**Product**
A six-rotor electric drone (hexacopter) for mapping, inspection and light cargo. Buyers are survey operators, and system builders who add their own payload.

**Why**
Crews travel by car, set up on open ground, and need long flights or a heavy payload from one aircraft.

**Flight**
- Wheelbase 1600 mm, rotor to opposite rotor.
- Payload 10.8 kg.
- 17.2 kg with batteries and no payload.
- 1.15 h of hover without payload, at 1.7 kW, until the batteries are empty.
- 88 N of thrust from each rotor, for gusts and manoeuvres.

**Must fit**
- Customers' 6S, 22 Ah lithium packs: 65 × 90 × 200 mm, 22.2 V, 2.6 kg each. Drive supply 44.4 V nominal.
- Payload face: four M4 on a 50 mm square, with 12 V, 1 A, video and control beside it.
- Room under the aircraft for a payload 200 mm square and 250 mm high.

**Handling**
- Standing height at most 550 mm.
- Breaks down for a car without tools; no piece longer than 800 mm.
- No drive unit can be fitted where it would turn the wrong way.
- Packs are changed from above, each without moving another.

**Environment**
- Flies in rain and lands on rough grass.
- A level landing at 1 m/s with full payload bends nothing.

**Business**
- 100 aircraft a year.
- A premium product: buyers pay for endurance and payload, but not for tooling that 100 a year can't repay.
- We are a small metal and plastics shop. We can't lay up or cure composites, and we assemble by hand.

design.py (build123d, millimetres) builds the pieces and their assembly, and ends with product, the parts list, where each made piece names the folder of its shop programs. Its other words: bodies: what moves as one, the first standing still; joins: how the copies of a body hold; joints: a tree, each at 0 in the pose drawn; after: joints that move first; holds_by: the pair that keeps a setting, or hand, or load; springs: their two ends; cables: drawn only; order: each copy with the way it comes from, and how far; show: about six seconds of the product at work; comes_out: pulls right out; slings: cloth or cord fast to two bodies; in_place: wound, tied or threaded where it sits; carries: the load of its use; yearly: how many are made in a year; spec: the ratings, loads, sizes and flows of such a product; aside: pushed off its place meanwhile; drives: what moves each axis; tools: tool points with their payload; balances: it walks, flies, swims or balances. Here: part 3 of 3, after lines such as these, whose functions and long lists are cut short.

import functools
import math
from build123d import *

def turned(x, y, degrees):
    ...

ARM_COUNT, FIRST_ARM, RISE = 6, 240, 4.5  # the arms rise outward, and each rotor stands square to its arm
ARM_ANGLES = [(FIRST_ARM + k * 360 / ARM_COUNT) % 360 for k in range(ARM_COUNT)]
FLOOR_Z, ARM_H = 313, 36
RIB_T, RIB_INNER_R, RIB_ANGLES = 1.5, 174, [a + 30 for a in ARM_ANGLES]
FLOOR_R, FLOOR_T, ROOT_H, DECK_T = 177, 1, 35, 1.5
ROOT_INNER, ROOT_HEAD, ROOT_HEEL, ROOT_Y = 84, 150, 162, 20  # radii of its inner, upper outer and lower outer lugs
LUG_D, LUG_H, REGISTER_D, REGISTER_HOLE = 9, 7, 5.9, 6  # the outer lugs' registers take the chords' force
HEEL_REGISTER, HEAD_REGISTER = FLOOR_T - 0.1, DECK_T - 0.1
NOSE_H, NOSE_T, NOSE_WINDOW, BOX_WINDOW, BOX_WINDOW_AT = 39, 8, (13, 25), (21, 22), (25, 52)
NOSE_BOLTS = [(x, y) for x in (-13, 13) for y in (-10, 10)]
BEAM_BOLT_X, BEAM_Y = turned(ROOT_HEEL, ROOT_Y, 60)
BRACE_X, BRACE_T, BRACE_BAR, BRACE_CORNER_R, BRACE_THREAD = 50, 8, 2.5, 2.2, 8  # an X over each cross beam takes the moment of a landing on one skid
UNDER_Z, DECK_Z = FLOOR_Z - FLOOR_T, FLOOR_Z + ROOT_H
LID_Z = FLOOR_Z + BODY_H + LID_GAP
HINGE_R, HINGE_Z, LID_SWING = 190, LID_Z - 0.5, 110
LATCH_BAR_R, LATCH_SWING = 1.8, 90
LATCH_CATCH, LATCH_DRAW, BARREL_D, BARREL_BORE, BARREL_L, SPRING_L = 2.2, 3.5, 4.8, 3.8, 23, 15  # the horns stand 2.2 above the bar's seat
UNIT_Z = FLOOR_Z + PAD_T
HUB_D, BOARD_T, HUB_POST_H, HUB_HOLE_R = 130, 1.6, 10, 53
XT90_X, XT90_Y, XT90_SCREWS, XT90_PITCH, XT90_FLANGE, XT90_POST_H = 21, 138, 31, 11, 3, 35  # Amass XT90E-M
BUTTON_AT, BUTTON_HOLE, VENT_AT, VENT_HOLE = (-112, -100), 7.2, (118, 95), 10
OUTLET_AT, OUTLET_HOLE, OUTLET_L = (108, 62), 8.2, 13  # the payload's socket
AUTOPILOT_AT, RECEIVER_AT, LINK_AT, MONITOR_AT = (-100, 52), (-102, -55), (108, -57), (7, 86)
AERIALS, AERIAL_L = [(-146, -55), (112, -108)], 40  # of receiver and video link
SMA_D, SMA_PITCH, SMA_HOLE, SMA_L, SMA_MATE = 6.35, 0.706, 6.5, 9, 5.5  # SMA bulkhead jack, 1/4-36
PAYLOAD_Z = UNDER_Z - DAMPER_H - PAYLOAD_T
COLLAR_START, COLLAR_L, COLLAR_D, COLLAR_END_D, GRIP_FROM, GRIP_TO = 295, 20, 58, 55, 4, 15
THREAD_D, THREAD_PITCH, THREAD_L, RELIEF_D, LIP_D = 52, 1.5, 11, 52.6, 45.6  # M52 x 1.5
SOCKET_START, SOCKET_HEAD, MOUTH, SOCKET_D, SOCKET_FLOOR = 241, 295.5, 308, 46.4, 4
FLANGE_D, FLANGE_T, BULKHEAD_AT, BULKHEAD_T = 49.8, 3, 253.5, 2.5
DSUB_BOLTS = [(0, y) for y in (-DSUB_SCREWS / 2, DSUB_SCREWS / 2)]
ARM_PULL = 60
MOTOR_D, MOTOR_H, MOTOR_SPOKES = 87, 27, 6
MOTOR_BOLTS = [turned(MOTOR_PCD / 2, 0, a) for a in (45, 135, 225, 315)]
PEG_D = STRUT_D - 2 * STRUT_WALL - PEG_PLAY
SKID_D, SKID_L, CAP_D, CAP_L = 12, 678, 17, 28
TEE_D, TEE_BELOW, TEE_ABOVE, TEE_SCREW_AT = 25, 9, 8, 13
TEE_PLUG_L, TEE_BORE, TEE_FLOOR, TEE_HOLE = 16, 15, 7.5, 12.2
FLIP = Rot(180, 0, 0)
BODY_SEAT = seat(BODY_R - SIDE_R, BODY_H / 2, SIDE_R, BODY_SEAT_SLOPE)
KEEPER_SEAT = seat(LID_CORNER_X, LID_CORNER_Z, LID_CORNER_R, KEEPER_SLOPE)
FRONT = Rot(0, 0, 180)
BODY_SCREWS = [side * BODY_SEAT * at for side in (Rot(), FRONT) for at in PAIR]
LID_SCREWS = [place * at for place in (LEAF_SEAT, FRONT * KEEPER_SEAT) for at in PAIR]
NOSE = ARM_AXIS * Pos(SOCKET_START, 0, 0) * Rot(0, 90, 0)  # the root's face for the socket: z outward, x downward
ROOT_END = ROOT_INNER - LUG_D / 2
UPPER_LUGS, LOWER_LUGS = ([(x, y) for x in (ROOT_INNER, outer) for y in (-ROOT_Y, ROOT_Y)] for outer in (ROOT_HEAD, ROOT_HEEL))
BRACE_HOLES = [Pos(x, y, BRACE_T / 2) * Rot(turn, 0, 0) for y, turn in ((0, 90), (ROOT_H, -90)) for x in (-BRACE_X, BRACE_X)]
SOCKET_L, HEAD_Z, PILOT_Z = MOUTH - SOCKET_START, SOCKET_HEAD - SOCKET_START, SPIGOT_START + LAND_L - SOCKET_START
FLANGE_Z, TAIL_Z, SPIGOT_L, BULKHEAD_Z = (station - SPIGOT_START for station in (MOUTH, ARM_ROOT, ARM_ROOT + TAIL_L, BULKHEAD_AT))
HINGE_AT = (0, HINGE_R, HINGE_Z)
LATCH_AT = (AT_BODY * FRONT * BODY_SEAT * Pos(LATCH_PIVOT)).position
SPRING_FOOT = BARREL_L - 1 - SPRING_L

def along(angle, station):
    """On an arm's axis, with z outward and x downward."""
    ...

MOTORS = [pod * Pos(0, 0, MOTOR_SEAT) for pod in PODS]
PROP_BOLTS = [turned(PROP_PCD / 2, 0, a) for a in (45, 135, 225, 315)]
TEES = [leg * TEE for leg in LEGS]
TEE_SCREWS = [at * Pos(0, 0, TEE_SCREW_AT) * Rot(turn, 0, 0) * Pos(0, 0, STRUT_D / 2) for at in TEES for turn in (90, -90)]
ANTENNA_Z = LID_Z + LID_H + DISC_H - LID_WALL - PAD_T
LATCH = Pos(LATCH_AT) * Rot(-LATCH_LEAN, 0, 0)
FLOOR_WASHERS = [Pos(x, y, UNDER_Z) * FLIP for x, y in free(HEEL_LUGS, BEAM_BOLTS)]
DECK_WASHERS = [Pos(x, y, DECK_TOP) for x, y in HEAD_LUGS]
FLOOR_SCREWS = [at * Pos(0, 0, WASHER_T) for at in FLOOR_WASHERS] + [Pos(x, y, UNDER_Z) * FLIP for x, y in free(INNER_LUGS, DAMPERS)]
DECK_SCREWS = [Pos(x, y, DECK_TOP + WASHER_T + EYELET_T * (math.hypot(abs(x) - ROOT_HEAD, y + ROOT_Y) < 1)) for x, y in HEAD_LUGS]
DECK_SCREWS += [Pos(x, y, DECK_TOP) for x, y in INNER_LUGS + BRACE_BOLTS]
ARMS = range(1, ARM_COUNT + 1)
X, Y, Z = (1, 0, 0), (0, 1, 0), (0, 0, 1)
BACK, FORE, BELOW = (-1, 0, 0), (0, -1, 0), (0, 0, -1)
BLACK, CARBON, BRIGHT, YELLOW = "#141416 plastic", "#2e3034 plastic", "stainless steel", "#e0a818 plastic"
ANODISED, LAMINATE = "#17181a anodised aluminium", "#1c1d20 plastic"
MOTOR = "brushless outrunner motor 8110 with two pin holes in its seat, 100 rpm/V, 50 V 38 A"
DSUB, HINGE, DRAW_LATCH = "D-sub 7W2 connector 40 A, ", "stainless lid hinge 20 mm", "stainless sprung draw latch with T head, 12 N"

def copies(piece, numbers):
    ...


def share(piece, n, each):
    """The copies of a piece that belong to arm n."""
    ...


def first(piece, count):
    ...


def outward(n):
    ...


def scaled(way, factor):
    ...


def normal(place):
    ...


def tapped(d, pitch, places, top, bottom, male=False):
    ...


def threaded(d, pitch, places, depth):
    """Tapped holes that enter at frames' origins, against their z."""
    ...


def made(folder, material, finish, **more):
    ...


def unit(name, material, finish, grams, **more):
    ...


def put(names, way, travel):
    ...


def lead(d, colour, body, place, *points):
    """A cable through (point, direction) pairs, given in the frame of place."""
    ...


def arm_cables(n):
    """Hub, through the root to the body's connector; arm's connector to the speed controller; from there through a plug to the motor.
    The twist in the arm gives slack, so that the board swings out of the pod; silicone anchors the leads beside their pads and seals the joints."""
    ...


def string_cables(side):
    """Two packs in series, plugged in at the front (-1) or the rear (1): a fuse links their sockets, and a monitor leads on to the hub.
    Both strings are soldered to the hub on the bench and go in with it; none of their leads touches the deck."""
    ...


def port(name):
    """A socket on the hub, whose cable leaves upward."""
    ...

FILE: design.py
def signal_cables():
    """From one bay between two roots to the next, a cable goes in over the hub's plugs."""
    (ax, ay), (lx, ly), (rx, ry), (ox, oy) = AUTOPILOT_AT, LINK_AT, RECEIVER_AT, OUTLET_AT
    face, high, inside = UNIT_Z + 9, DECK_Z - 7, ROOT_END - 8
    signal = lambda d, *points: lead(d, "grey", "frame", Pos(), *points)
    outlet = lambda dx: ((ox + dx, oy, UNDER_Z + OUTLET_L), BELOW)
    jack = lambda k: ((*AERIALS[k], FLOOR_Z + SMA_L), BELOW)
    antenna = signal(3, ((ax - 10, ay + 19.5, face), Y), ((-112, 108, face + 4), (0, 1, 0.3)), ((-108, 130, DECK_Z + 8), (0.3, 0.3, 1)), ((-70, 158, DECK_Z + 32), (1, 0.5, 0.2)),
                     ((0, 166, DECK_Z + 38), (1, -0.1, 0.1)), ((45, 155, LID_Z - 15), Z), ((20, 148, LID_Z + 10), (-1, -0.4, 0.5)))  # a loop for the lid's swing
    antenna["through"] += lead(3, "grey", "lid", Pos(), ((0, 125, LID_Z + 28), (-0.2, -1, 0.45)), ((0, 80, LID_Z + 42), (0, -1, 0.2)), ((0, 25, ANTENNA_Z - 7), FORE))["through"]
    return [
        signal(3.5, port("autopilot"), ((-50, 29, high), (-1, 0.55, 0)), ((ax + 29, ay - 10, face + 3), (-1, 0.4, -0.6))),
        signal(3, port("link"), ((50, -29, high), (1, -0.57, 0)), ((lx - 34, ly + 12, face + 5), (1, -0.5, -0.5))),
        signal(3, port("payload"), ((50, 29, high), (1, 0.57, 0)), ((ox - 16, oy - 9, high - 1), (1, 0.57, -0.2)), outlet(-1.5)),
        signal(2.5, ((lx - 34, ly + 19, face + 6), (-1, 0.5, 0.3)), ((inside - 4, -14, high), (0.1, 1, 0)), ((inside + 2, 27, high), (0.6, 1, 0)), ((ox - 6, oy - 16, high - 1), (0.7, 1, -0.2)), outlet(1.5)),
        signal(2, port("monitors"), ((-30, -36, high), (0.6, -1, 0)), ((-15, -70, high - 1), (0.1, -1, -0.3)), ((MONITOR_AT[0] - 10, -MONITOR_AT[1] - 4, face), X)),
        signal(2, port("monitors"), ((-30, -5, high), (0.2, 1, 0)), ((-15, 70, high - 1), (0.1, 1, -0.3)), ((MONITOR_AT[0] - 10, MONITOR_AT[1] + 4, face), X)),
        signal(2, ((ax + 25, ay - 19.5, face + 5), (0.3, -1, 0.5)), ((-inside, 0, high), FORE), ((-inside - 4, -28, high - 3), (-0.7, -1, -0.4)), ((rx + 13, ry + 12, face), (-1, -0.6, -0.4))),
        signal(2, ((ax + 29, ay - 17, face + 4), (1, -0.8, 0.5)), ((4 - inside, 0, high), FORE), ((-78, -50, high), (-0.5, -1, 0)), ((-102, -88, high), (-1, -1, 0)),
               ((*BUTTON_AT, UNDER_Z + 19), BELOW)),
        lead(2, "black", "frame", Pos(), ((rx - 13, ry, face), (-1, 0, 0.3)), ((AERIALS[0][0] + 9, ry, face + 8), BACK), jack(0)),
        lead(2, "black", "frame", Pos(), ((AERIALS[1][0], ly - 24, face + 6), FORE), jack(1)),
        antenna]


MOTOR_FIXED = lambda n: [f"Motor stator-{n}", f"Motor winding-{n}", *share("Motor bearing", n, 2)]
MOTOR_TURNING = lambda n: [f"Motor bell-{n}", f"Motor magnet ring-{n}", f"Motor circlip-{n}"]
PROPELLER = lambda n: f"Propeller {'CCW' if n % 2 else 'CW'}-{(n + 1) // 2}"
LID_GROUP = ["Lid-1", "Lid ring-1", "Hinge lid leaf-1", "Latch keeper-1", "Satellite antenna-1", "Module pad-10",
             *first("Stay screw", 2), *first("Stay nut", 2), *first("Lid screw", 4), *first("Lid nut", 4)]
PAD_USERS = ["Autopilot-1", "Autopilot-1", "Video link-1", "Video link-1", "Receiver-1", "Power monitor-1", "Power monitor-2", "String fuse-1", "String fuse-2"]
COLLAR_TURNS = -360 * (ARM_PULL + 6) / THREAD_PITCH
LUG_THREADS = [Pos(x, y, -HEEL_REGISTER * (x > ROOT_INNER)) * FLIP for x, y in LOWER_LUGS] + [Pos(x, y, ROOT_H + HEAD_REGISTER * (x > ROOT_INNER)) for x, y in UPPER_LUGS]


def socket_steps(n):
    """The loom, soldered to its connector on the bench, is fed in from the mouth with its XT60 first."""
    out = outward(n)
    return [{"group": f"socket {n}", "steps": [{"put": [f"Socket-{n}"]}, put(f"Key pin-{n}", scaled(out, -1), 40), put(f"O-ring-{n}", out, 12)]},
            put(f"@socket {n}", out, 70), {"put": [f"Stub seal-{n}"], "in_place": "poured"},
            put(share("Socket screw", n, 4), out, 80), put(f"Body connector-{n}", out, 80), put(share("Connector screw", n, 2), out, 80)]


def arm_steps(n):
    frame = along(ARM_ANGLES[n - 1], 0)
    out, down, side = outward(n), tuple(frame.x_axis.direction), tuple(frame.y_axis.direction)
    back, up = scaled(out, -1), scaled(down, -1)
    return [
        {"group": f"collar {n}", "steps": [{"put": [f"Collar-{n}"]}, put(f"Collar O-ring-{n}", out, 10)]},
        {"group": f"pod {n}", "steps": [
            {"put": [f"Pod-{n}"]}, put(share("Motor sleeve", n, 4), up, 20), put(MOTOR_FIXED(n) + MOTOR_TURNING(n), up, 20), put(f"Propeller pin-{n}", up, 15), put(share("Motor washer", n, 4), down, 45),
            put(share("Motor screw", n, 4), down, 55), put(f"Lead seal-{n}", down, 45), put(f"Motor plug-{n}", down, 35)]},
        {"group": f"arm {n}", "steps": [
            {"put": [f"Arm-{n}"]}, put(f"@collar {n}", back, 30), put(f"Spigot-{n}", back, 60), put(f"Spigot pin-{n}", side, 50), put(f"@pod {n}", out, 40), put(f"Pod pin-{n}", side, 40),
            put(f"Arm connector-{n}", back, 20), put(share("Connector screw", n + ARM_COUNT, 2), back, 20),
            put(f"Speed controller-{n}", down, 15), put(f"Thermal pad-{n}", down, 15), put(f"Heat sink dish-{n}", down, 15), put(share("Dish screw", n, 4), down, 20)]},
        put(f"@arm {n}", out, 70)]


def leg_steps(n):
    side, legs = (X if n == 1 else BACK), (2 * n - 1, 2 * n)
    steps = [{"put": [f"Skid-{n}"]}]
    for k in legs:
        end, up = (0, math.copysign(1, TEES[k - 1].position.Y), 0), normal(TEES[k - 1])
        steps += [put(f"Tee-{k}", end, SKID_L / 2 - BEAM_Y + 20), put(f"Foot-{k}", scaled(up, -1), 8), put(f"Strut-{k}", up, 30),
                  *screw_steps("Tee screw", TEE_SCREWS, (2 * k - 1, 2 * k)), put(f"Skid cap-{k}", end, 30)]
    return [put(copies("Snap button", legs), side, 50), {"group": f"legs {n}", "steps": steps}, put(f"@legs {n}", side, 120)]


def nut_steps(nut, places, way_out):
    """Nuts inside a shell, each brought through its opening."""
    return [{"put": [f"{nut}-{k}"], "path": [scaled(normal(at), -35), scaled(way_out, 60)]} for k, at in enumerate(places, 1)]


def screw_steps(screw, places, numbers):
    return [put(f"{screw}-{k}", normal(places[k - 1]), 12) for k in numbers]


product = {
    "name": "1600 mm hexacopter",
    "yearly": 100,
    "pieces": {
        "Body": made("body", "PA6", CARBON),
        "Lid": made("lid", "PC", CARBON),
        "Pod": made("pod", "PA6-GF30", CARBON),
        "Arm root": made("arm_root", "aluminium A356", "aluminium", threads=threaded(4, 0.7, LUG_THREADS, LUG_H) + threaded(4, 0.7, [NOSE * Pos(x, y, 0) for x, y in NOSE_BOLTS], NOSE_T)),
        "Brace": made("brace", "aluminium 6061-T6", "aluminium", threads=threaded(4, 0.7, BRACE_HOLES, BRACE_THREAD)),
        "Floor plate": made("floor_plate", "aluminium 6061-T6", ANODISED),
        "Deck": made("deck", "aluminium 5052-H32", ANODISED),
        "Payload plate": made("payload_plate", "aluminium 7075-T6", ANODISED),
        "Damper sleeve": made("damper_sleeve", "aluminium 6061-T6", ANODISED),
        "Lid ring": made("lid_ring", "phenolic laminate", LAMINATE),
        "Wall rib": made("wall_rib", "phenolic laminate", LAMINATE),
        "Pack pad": made("pack_pad", "foam", "black rubber"),
        "Module pad": made("module_pad", "foam", "grey rubber"),
        "Thermal pad": made("thermal_pad", "silicone", "grey rubber"),
        "Lead seal": made("lead_seal", "silicone", "black rubber"),
        "Socket": made("socket", "aluminium 6061-T6", ANODISED,
                       threads=tapped(THREAD_D, THREAD_PITCH, [(0, 0)], SOCKET_L, HEAD_Z, True) + tapped(2.5, 0.45, DSUB_BOLTS, SOCKET_FLOOR, 0)),
        "Spigot": made("spigot", "aluminium 6061-T6", ANODISED, threads=tapped(2.5, 0.45, DSUB_BOLTS, BULKHEAD_Z, BULKHEAD_Z + BULKHEAD_T)),
        "Collar": made("collar", "aluminium 6061-T6", ANODISED, threads=tapped(THREAD_D, THREAD_PITCH, [(0, 0)], 0, THREAD_L)),
        "Heat sink dish": made("dish", "aluminium 5052-H32", "#2e3034 paint"),
        "Propeller plate": made("prop_plate", "aluminium 6061-T6", ANODISED),
        "Cross beam": made("cross_beam", "aluminium 7075-T6", ANODISED),
        "Strut": made("strut", "aluminium 6061-T6", ANODISED),
        "Tee": made("tee", "aluminium 6061-T6", ANODISED,
                    threads=threaded(2.5, 0.45, [Pos(0, 0, TEE_SCREW_AT) * Rot(turn, 0, 0) * Pos(0, 0, PEG_D / 2) for turn in (90, -90)], (PEG_D - TEE_BORE) / 2)),
        "Power hub": made("power_hub", "FR4", "green plastic"),
        "Speed controller": made("speed_controller", "FR4", "green plastic"),
        "Arm": unit("roll-wrapped tapered carbon tube, 45 to 33 x 1 x 423", "carbon fibre", CARBON, 77),
        "Skid": unit("roll-wrapped carbon tube 12 x 1 x 678", "carbon fibre", BLACK, 36),
        "Motor stator": unit(MOTOR, "steel", "blackened steel", 100, threads=tapped(4, 0.7, MOTOR_BOLTS, 0, 8)),
        "Motor winding": unit(MOTOR, "copper", "copper", 52),
        "Motor bearing": unit(MOTOR, "steel", "steel", 7),
        "Motor bell": unit(MOTOR, "aluminium", "#0e0e10 paint", 33, threads=tapped(3, 0.5, PROP_BOLTS, MOTOR_H, MOTOR_H - 6)),
        "Motor magnet ring": unit(MOTOR, "steel", "#0e0e10 paint", 55),
        "Motor circlip": unit(MOTOR, "steel", "blackened steel", 1),
        "Motor sleeve": unit("knurled compression limiter for M4, 7 x 5.5", "aluminium", "aluminium", 0.34),
        "Propeller CCW": unit("carbon propeller 28.5 x 9.2 inch, anticlockwise, with pin hole 8 mm off centre", "carbon fibre", "#1d1d20 paint", 90),
        "Propeller CW": unit("carbon propeller 28.5 x 9.2 inch, clockwise, with pin hole 13 mm off centre", "carbon fibre", "#1d1d20 paint", 90),
        "Body connector": unit(DSUB + "female", "brass", "steel", 10),
        "Arm connector": unit(DSUB + "male", "brass", "steel", 9),
        "Hub socket": unit("XT60PW board socket 60 A", "PA6", YELLOW, 4),
        "Loom plug": unit("XT60 cable plug 60 A", "PA6", YELLOW, 4),
        "Pack socket": unit("XT90E panel socket 90 A", "PA6", YELLOW, 9),
        "Pack plug": unit("XT90-S anti-spark plug 90 A", "PA6", YELLOW, 8),
        "Motor plug": unit("MR60 keyed three-pole plug and socket 60 A", "PA6", YELLOW, 7),
        "String fuse": unit("slow bolt-down fuse 80 A 58 V in an insulated in-line holder", "PA6", BLACK, 20),
        "Payload socket": unit("sealed M8 panel socket, four poles, 30 V 4 A", "brass", "steel", 6, threads=tapped(8, 1, [(0, 0)], 0, 8, True)),
        "Payload socket nut": unit("panel nut M8 x 1", "brass", "steel", 1, threads=tapped(8, 1, [(0, 0)], 0, 2.5)),
        "Antenna jack": unit("sealed SMA bulkhead jack with RG178 lead and plug", "brass", "brass", 3, threads=tapped(SMA_D, SMA_PITCH, [(0, 0)], 0, -SMA_L, True)),
        "Antenna jack nut": unit("SMA panel nut 1/4-36", "brass", "brass", 0.4, threads=tapped(SMA_D, SMA_PITCH, [(0, 0)], 0, 2)),
        "Control antenna": unit("SMA stub antenna 2.4 GHz", "TPE", "black rubber", 4, threads=tapped(SMA_D, SMA_PITCH, [(0, 0)], 0, -SMA_MATE)),
        "Video antenna": unit("SMA stub antenna 5.8 GHz", "TPE", "black rubber", 4, threads=tapped(SMA_D, SMA_PITCH, [(0, 0)], 0, -SMA_MATE)),
        # Packs of this kind are sold bare; these are ordered with their protection, and their mass is an estimate.
        "Battery pack": unit("lithium polymer battery pack 6S 22.2 V 22 Ah with protection and thermistor", "plastic", "#3a4f7a plastic", 2600),
        "Strap": unit("hook-and-loop battery strap 20 x 500", "fabric", "black fabric", 8),
        "Autopilot": unit("autopilot with inertial unit and barometer 5 V 3 W", "aluminium", "aluminium", 46),
        "Video link": unit("video and telemetry radio with fan 12 V 7 W", "aluminium", "aluminium", 70),
        "Receiver": unit("radio control receiver 5 V 0.5 W", "ABS", BLACK, 14),
        "Power monitor": unit("Hall current monitor 60 V 100 A", "ABS", BLACK, 18),
        "Satellite antenna": unit("GNSS receiver with compass 5 V 0.5 W", "ABS", BLACK, 33),
        "Arming button": unit("sealed panel push button 7 mm, 30 V 0.5 A", "brass", BLACK, 3, threads=tapped(7, 0.75, [(0, 0)], 3, -FLOOR_T, True)),
        "Button nut": unit("panel nut M7 x 0.75", "brass", "steel", 0.7, threads=tapped(7, 0.75, [(0, 0)], 0, 1.8)),
        "Hinge body leaf": unit(HINGE, "stainless steel 304", BRIGHT, 5),
        "Hinge lid leaf": unit(HINGE, "stainless steel 304", BRIGHT, 3),
        "Latch base": unit(DRAW_LATCH, "stainless steel 304", "blackened steel", 3),
        "Latch barrel": unit(DRAW_LATCH, "stainless steel 304", BRIGHT, 2),
        "Latch spring": unit(DRAW_LATCH, "stainless spring steel 301", BRIGHT, 0.3),
        "Latch hook": unit(DRAW_LATCH, "stainless steel 304", BRIGHT, 2.5),
        "Latch keeper": unit("stainless latch keeper 18 mm", "stainless steel 304", "blackened steel", 3),
        "Lid gasket": unit("self-adhesive hollow D-profile seal 5 x 5, silicone 40 Shore A", "silicone", "black rubber", 12),
        "Stub seal": unit("bead of elastic MS-polymer sealant", "rubber", "black rubber", 1.4),
        "Hub post": unit("hexagon standoff M3 x 10", "aluminium", "#a02020 paint", 0.5, threads=tapped(3, 0.5, [(0, 0)], 0, HUB_POST_H)),
        "Pack socket post": unit("hexagon standoff M3 x 35", "aluminium", "#a02020 paint", 1.8, threads=tapped(3, 0.5, [(0, 0)], 0, XT90_POST_H)),
        "Payload damper": unit("half bush 18 x 8 of a centre-bolted rubber mount", "rubber", "black rubber", 2),
        "Vent": unit("snap-in membrane vent for a 10 mm hole", "TPE", "black rubber", 0.6),
        "Lid stay": unit("braided cord lanyard 1.5 x 440 with two eyelets", "cord", "black fabric", 1.7),
        "Snap button": unit("V-spring snap button clip 5 mm", "spring steel", "blackened steel", 3, flexible=True),
        "Skid cap": unit("rubber end cap for 12 mm tube", "rubber", "black rubber", 4),
        "Key pin": unit("hardened stainless dowel pin ISO 8734 4 x 36", "stainless steel 420", "steel", 3.5),
        "Foot": {"bought": "FOOT 20x5"},
        "O-ring": {"bought": "ORING 43.5x1.5"},
        "Collar O-ring": {"bought": "ORING 45x1.5"},
        "Spigot pin": {"bought": "ISO2338 3x45", "finish": "blackened steel"},
        "Pod pin": {"bought": "ISO2338 3x33", "finish": "blackened steel"},
        "Propeller pin": {"bought": "ISO2338 3x12", "finish": "blackened steel"},
        # Machine screws that have no lock nut are set with medium threadlocker.
        "Floor screw": {"bought": "ISO7380 M4x8"},
        "Floor washer": {"bought": "ISO7089 M4"},
        "Deck screw": {"bought": "ISO7380 M4x8"},
        "Deck washer": {"bought": "ISO7089 M4"},
        "Socket screw": {"bought": "ISO7380 M4x12"},
        "Payload screw": {"bought": "ISO4762 M4x30"},
        "Motor screw": {"bought": "ISO7380 M4x12"},
        "Motor washer": {"bought": "ISO7089 M4"},
        "Hub post screw": {"bought": "ISO7380 M3x6"},
        "Hub screw": {"bought": "ISO7380 M3x6"},
        "Rim screw": {"bought": "ISO7380 M2.5x8", "finish": BRIGHT},
        "Lid screw": {"bought": "ISO7380 M2.5x6", "finish": BRIGHT},
        "Stay screw": {"bought": "ISO7380 M2.5x6"},
        "Rim nut": {"bought": "ISO10511 M2.5"},
        "Lid nut": {"bought": "ISO10511 M2.5"},
        "Stay nut": {"bought": "ISO10511 M2.5"},
        "Propeller screw": {"bought": "ISO4762 M3x16", "finish": "blackened steel"},
        "Beam screw": {"bought": "ISO4762 M4x10"},
        "Tee screw": {"bought": "ISO7380 M2.5x6", "finish": BRIGHT},
        "Pack post screw": {"bought": "ISO7380 M3x6"},
        "Pack socket screw": {"bought": "ISO7380 M3x8"},
        "Connector screw": {"bought": "ISO7380 M2.5x4"},
        "Dish screw": {"bought": "TAPPING 2.9x13", "finish": "blackened steel"}},
    "bodies": {
        "frame": ["Body-1"], "lid": LID_GROUP, "latch": ["Latch barrel-1", "Latch spring-1"], "hook": ["Latch hook-1"],
        **{f"collar {n}": [f"Collar-{n}", f"Collar O-ring-{n}"] for n in ARMS},
        **{f"arm {n}": [*[f"{p}-{n}" for p in ("Arm", "Pod", "Spigot", "Spigot pin", "Pod pin", "Arm connector", "Speed controller", "Thermal pad", "Heat sink dish", "Motor plug", "Lead seal")],
                        *share("Connector screw", n + ARM_COUNT, 2), *[copy for p in ("Dish screw", "Motor screw", "Motor washer", "Motor sleeve") for copy in share(p, n, 4)],
                        *MOTOR_FIXED(n)] for n in ARMS},
        **{f"rotor {n}": [*MOTOR_TURNING(n), f"Propeller pin-{n}", PROPELLER(n), f"Propeller plate-{n}", *share("Propeller screw", n, 4)] for n in ARMS}},
    # The skin carries only the lid. It is bedded on floor plate and sockets in elastic sealant, which follows the nylon's swelling.
    "joins": [
        ["Floor plate-1", "Body-1", "glue"], ["Lid gasket-1", "Body-1", "glue"], ["Lid ring-1", "Lid-1", "glue"], ["Vent-1", "Floor plate-1", "snap"], ["Pack pad-1", "Deck-1", "glue"],
        ["Module pad-10", "Lid-1", "glue"], ["Satellite antenna-1", "Module pad-10", "glue"], ["Lid nut-1", "Lid-1", "glue"], ["Lid nut-2", "Lid-1", "glue"],
        *[[f"Module pad-{k}", other, "glue"] for k, user in enumerate(PAD_USERS, 1) for other in ("Floor plate-1", user)],
        *[[f"Strap-{k}", pack, "tie"] for k in range(1, 5) for pack in share("Battery pack", (k + 1) // 2, 2)],
        *[join for k in range(1, 5) for join in (
            [f"Pack plug-{k}", f"Pack socket-{k}", "press"], [f"Tee-{k}", f"Strut-{k}", "glue"], [f"Tee-{k}", f"Skid-{(k + 1) // 2}", "glue"], [f"Foot-{k}", f"Tee-{k}", "glue"],
            [f"Skid cap-{k}", f"Skid-{(k + 1) // 2}", "press"], [f"Snap button-{k}", f"Strut-{k}", "snap"], [f"Snap button-{k}", f"Cross beam-{1 if k in (1, 4) else 2}", "snap"])],
        *[join for n in ARMS for join in (
            [f"Wall rib-{n}", "Body-1", "glue"], [f"Stub seal-{n}", "Body-1", "glue"], [f"Stub seal-{n}", f"Socket-{n}", "glue"], [f"Key pin-{n}", f"Socket-{n}", "press"],
            [f"Hub socket-{n}", "Power hub-1", "solder"], [f"Loom plug-{n}", f"Hub socket-{n}", "press"],
            *[[f"{piece}-{n}", f"Arm-{n}", "glue"] for piece in ("Spigot", "Pod")], [f"Spigot pin-{n}", f"Spigot-{n}", "glue"], [f"Pod pin-{n}", f"Pod-{n}", "glue"],
            [f"Propeller pin-{n}", f"Motor bell-{n}", "glue"],
            *[[copy, f"Pod-{n}", "press"] for copy in (f"Lead seal-{n}", *share("Motor sleeve", n, 4))])]],

    "joints": [
        *[{"name": f"rotor {n}", "type": "hinge", "on": f"arm {n}", "moves": f"rotor {n}", "at": list((MOTORS[n - 1] * Pos(0, 0, MOTOR_H)).position),
           "axis": scaled(normal(MOTORS[n - 1]), 1 if n % 2 else -1)} for n in ARMS],
        *[{"name": f"collar {n}", "type": "screw", "on": "frame", "moves": f"collar {n}", "at": list(along(ARM_ANGLES[n - 1], COLLAR_START).position),
           "axis": scaled(outward(n), -1), "pitch": THREAD_PITCH, "range": [COLLAR_TURNS, 0], "comes_out": True} for n in ARMS],
        *[{"name": f"arm plug {n}", "type": "slide", "on": "frame", "moves": f"arm {n}", "at": list(along(ARM_ANGLES[n - 1], MOUTH).position),
           "axis": list(outward(n)), "range": [0, ARM_PULL], "comes_out": True, "after": {f"collar {n}": COLLAR_TURNS}, "holds_by": [f"Collar-{n}", f"Spigot-{n}"]} for n in ARMS],
        {"name": "latch", "type": "hinge", "on": "frame", "moves": "latch", "at": list(LATCH_AT), "axis": list(X), "range": [0, LATCH_SWING], "after": {"latch draw": LATCH_DRAW},
         "holds_by": ["Latch hook-1", "Latch keeper-1"]},
        {"name": "latch draw", "type": "slide", "on": "latch", "moves": "hook", "at": list(LATCH_AT), "axis": list(normal(LATCH)), "range": [0, LATCH_DRAW]},
        {"name": "lid", "type": "hinge", "on": "frame", "moves": "lid", "at": list(HINGE_AT), "axis": list(BACK), "range": [0, LID_SWING],
         "after": {"latch draw": LATCH_DRAW, "latch": LATCH_SWING}, "holds_by": "hand"}],
    "springs": [{"copy": "Latch spring-1", "from": ["hook", list((LATCH * Pos(0, 0, SPRING_FOOT)).position)], "to": ["latch", list((LATCH * Pos(0, 0, SPRING_FOOT + SPRING_L)).position)]}],
    "slings": [[stay_copy, "frame", "lid"] for stay_copy in first("Lid stay", 2)],  # taut at the end of the lid's swing
    # 0.095 N m an ampere: 21 A rated and 38 A peak in the phases; 4000 rpm
    "drives": [{"joint": f"rotor {n}", "by": [f"Motor stator-{n}", f"Motor bell-{n}"], "rated": 2.0, "peak": 3.6, "speed": 24000, "brake": False} for n in ARMS],
    # With its metal frame and legs the craft takes off at 29.5 kg at this payload; frame, legs and rails are sized for that, and the rotors give 1.8 times it once the pods are stiffened.
    "tools": [{"on": "Payload plate-1", "at": [0, 0, PAYLOAD_Z], "payload_kg": 10.8}],
    "balances": True,
    # Rails
    #   44.4 V (50.4 full), 81 A in hover at 29.5 kg, 180 A for seconds: two strings of two packs, XT90-S plugs, 10 AWG leads, to the hub's middle pads;
    #     each string has a slow 80 A fuse between its packs and a current monitor, and the hub's divider gives the voltage
    #   12 V 3 A from the hub's U1: video link, and 1 A at the payload socket, whose video and control go to the link
    #   5 V 3 A from the hub's U2: autopilot, and through it receiver, antenna and monitors
    # Loads
    #   Motors 1 to 6, 30 A peak each: fast 40 A fuse on the hub, hub socket, 14 AWG pair, D-sub power contacts, 14 AWG pair, speed controller, three phase leads, MR60 plug
    #   Speed controllers: each limits its current by a shunt and its heat by a thermistor; throttle and its return come from the autopilot through the hub
    #     and the D-sub's signal pins; no brake, no encoder
    #   Receiver and video link: a coaxial lead each to a stub antenna under the floor
    #   Arming button, receiver (motor cut), satellite antenna: autopilot inputs. Disarming stops all six drives; pulling the pack plugs isolates the craft
    "cables": [*[cable for n in ARMS for cable in arm_cables(n)], *string_cables(-1), *string_cables(1), *signal_cables()],
    "order": [
        {"put": ["Body-1"]},
        *[{"put": [f"Wall rib-{n}"], "path": [[*turned(-40, 0, a), 0], [0, 0, 130]]} for n, a in enumerate(RIB_ANGLES, 1)],
        put(["Hinge body leaf-1", "Hinge lid leaf-1"], normal(BODY_SEAT), 20), put(["Latch base-1", "Latch barrel-1", "Latch spring-1", "Latch hook-1"], normal(FRONT * BODY_SEAT), 20),
        *screw_steps("Rim screw", BODY_SCREWS, range(1, 5)), *nut_steps("Rim nut", BODY_SCREWS, Z), put("Floor plate-1", BELOW, 10),
        *[{"put": [f"Arm root-{n}"], "path": [[0, 0, 1.2], [*turned(-78, 0, a), 0], [0, 0, 130]]} for n, a in enumerate(ARM_ANGLES, 1)],
        put(first("Floor washer", len(FLOOR_WASHERS)), BELOW, 10), put(first("Floor screw", len(FLOOR_SCREWS)), BELOW, 15),
        *[step for n in ARMS for step in socket_steps(n)],
        put("Vent-1", BELOW, 15), put("Arming button-1", Z, 130), put("Button nut-1", BELOW, 12), put("Payload socket-1", BELOW, 20), put("Payload socket nut-1", Z, 130),
        put(first("Antenna jack", 2), Z, 130), put(first("Antenna jack nut", 2), BELOW, 15),
        put(first("Hub post", 4) + first("Pack socket post", 8), Z, 130), put(first("Hub post screw", 4) + first("Pack post screw", 8), BELOW, 12),
        put(first("Brace", 2), Z, 130), put(first("Cross beam", 2), BELOW, 20), put(first("Beam screw", 8), BELOW, 45),
        {"group": "payload mount", "steps": [
            {"put": ["Payload plate-1"]}, put(first("Payload damper", 4), BELOW, 10), put(share("Payload damper", 2, 4), Z, 10), put(first("Damper sleeve", 4), BELOW, 25)]},
        put("@payload mount", BELOW, 20), put(first("Payload screw", 4), BELOW, 40), *leg_steps(1), *leg_steps(2),
        put(["Control antenna-1", "Video antenna-1"], BELOW, 12), put(first("Module pad", 9), Z, 130), put(sorted(set(PAD_USERS)), Z, 130),
        {"group": "hub", "steps": [{"put": ["Power hub-1"]}, put(copies("Hub socket", ARMS), Z, 10)]},
        put("@hub", Z, 120), put(first("Hub screw", 4), Z, 120), put(first("Pack socket", 4), Z, 100), put(first("Pack socket screw", 8), Z, 100),
        *[{"put": [f"Loom plug-{n}"], "path": [[*turned(10, 0, a), 0], [0, 0, 120]]} for n, a in enumerate(ARM_ANGLES, 1)],
        put("Deck-1", Z, 110), put(first("Deck washer", len(DECK_WASHERS)), Z, 100), put(first("Deck screw", len(DECK_SCREWS)), Z, 100), put("Pack pad-1", Z, 80), put("Lid gasket-1", Z, 10),
        *[step for n in ARMS for step in arm_steps(n)],
        *[put(f"Battery pack-{k}", Z, 100) for k in range(1, 5)], {"put": first("Strap", 4), "in_place": "threaded"}, put(first("Pack plug", 4), Z, 90),
        {"group": "lid ring", "steps": [{"put": ["Lid ring-1"]}, put(first("Stay screw", 2), Z, 12), put(first("Stay nut", 2), BELOW, 10)]},
        {"group": "lid", "steps": [
            {"put": ["Lid-1"]}, *nut_steps("Lid nut", LID_SCREWS, BELOW), put("@lid ring", BELOW, 15), put("Module pad-10", BELOW, 70), put("Satellite antenna-1", BELOW, 70),
            put("Latch keeper-1", normal(FRONT * KEEPER_SEAT), 10), *screw_steps("Lid screw", LID_SCREWS, (3, 4))]},
        {"put": ["@lid"], "path": [[0, -5, 10], [0, 0, 60]], "aside": {f"Latch {part}-1": [0, -25, 0] for part in ("barrel", "spring", "hook")}},  # the latch is swung open for this
        *screw_steps("Lid screw", LID_SCREWS, (1, 2)),
        {"put": first("Lid stay", 2), "in_place": "threaded"},  # the eyelets go under their screws and nuts with the lid open
        *[put(names, normal(MOTORS[n - 1]), 25) for n in ARMS for names in (PROPELLER(n), f"Propeller plate-{n}", share("Propeller screw", n, 4))]],
    "show": [
        {"move": {"latch draw": LATCH_DRAW}, "seconds": 0.15}, {"move": {"latch": LATCH_SWING}, "seconds": 0.3}, {"move": {"lid": 100}, "seconds": 0.8},
        {"move": {"lid": 0}, "seconds": 0.8}, {"move": {"latch": 0}, "seconds": 0.3}, {"move": {"latch draw": 0}, "seconds": 0.15},
        {"move": {f"rotor {n}": 360 for n in ARMS}, "seconds": 1.2}, {"move": {f"rotor {n}": 2400 for n in ARMS}, "seconds": 3, "steady": True}],
    "carries": [{"on": ["Payload plate-1"], "newtons": 106}],
    "spec": {"grams": 17200, "volts": 44.4, "watts": 1700, "run_hours": 1.15,
             "loads": [{"on": "Pod-3", "newtons": 88, "way": list(normal(MOTORS[2])), "at": list(MOTORS[2].position)}]},  # a rotor's full thrust
}
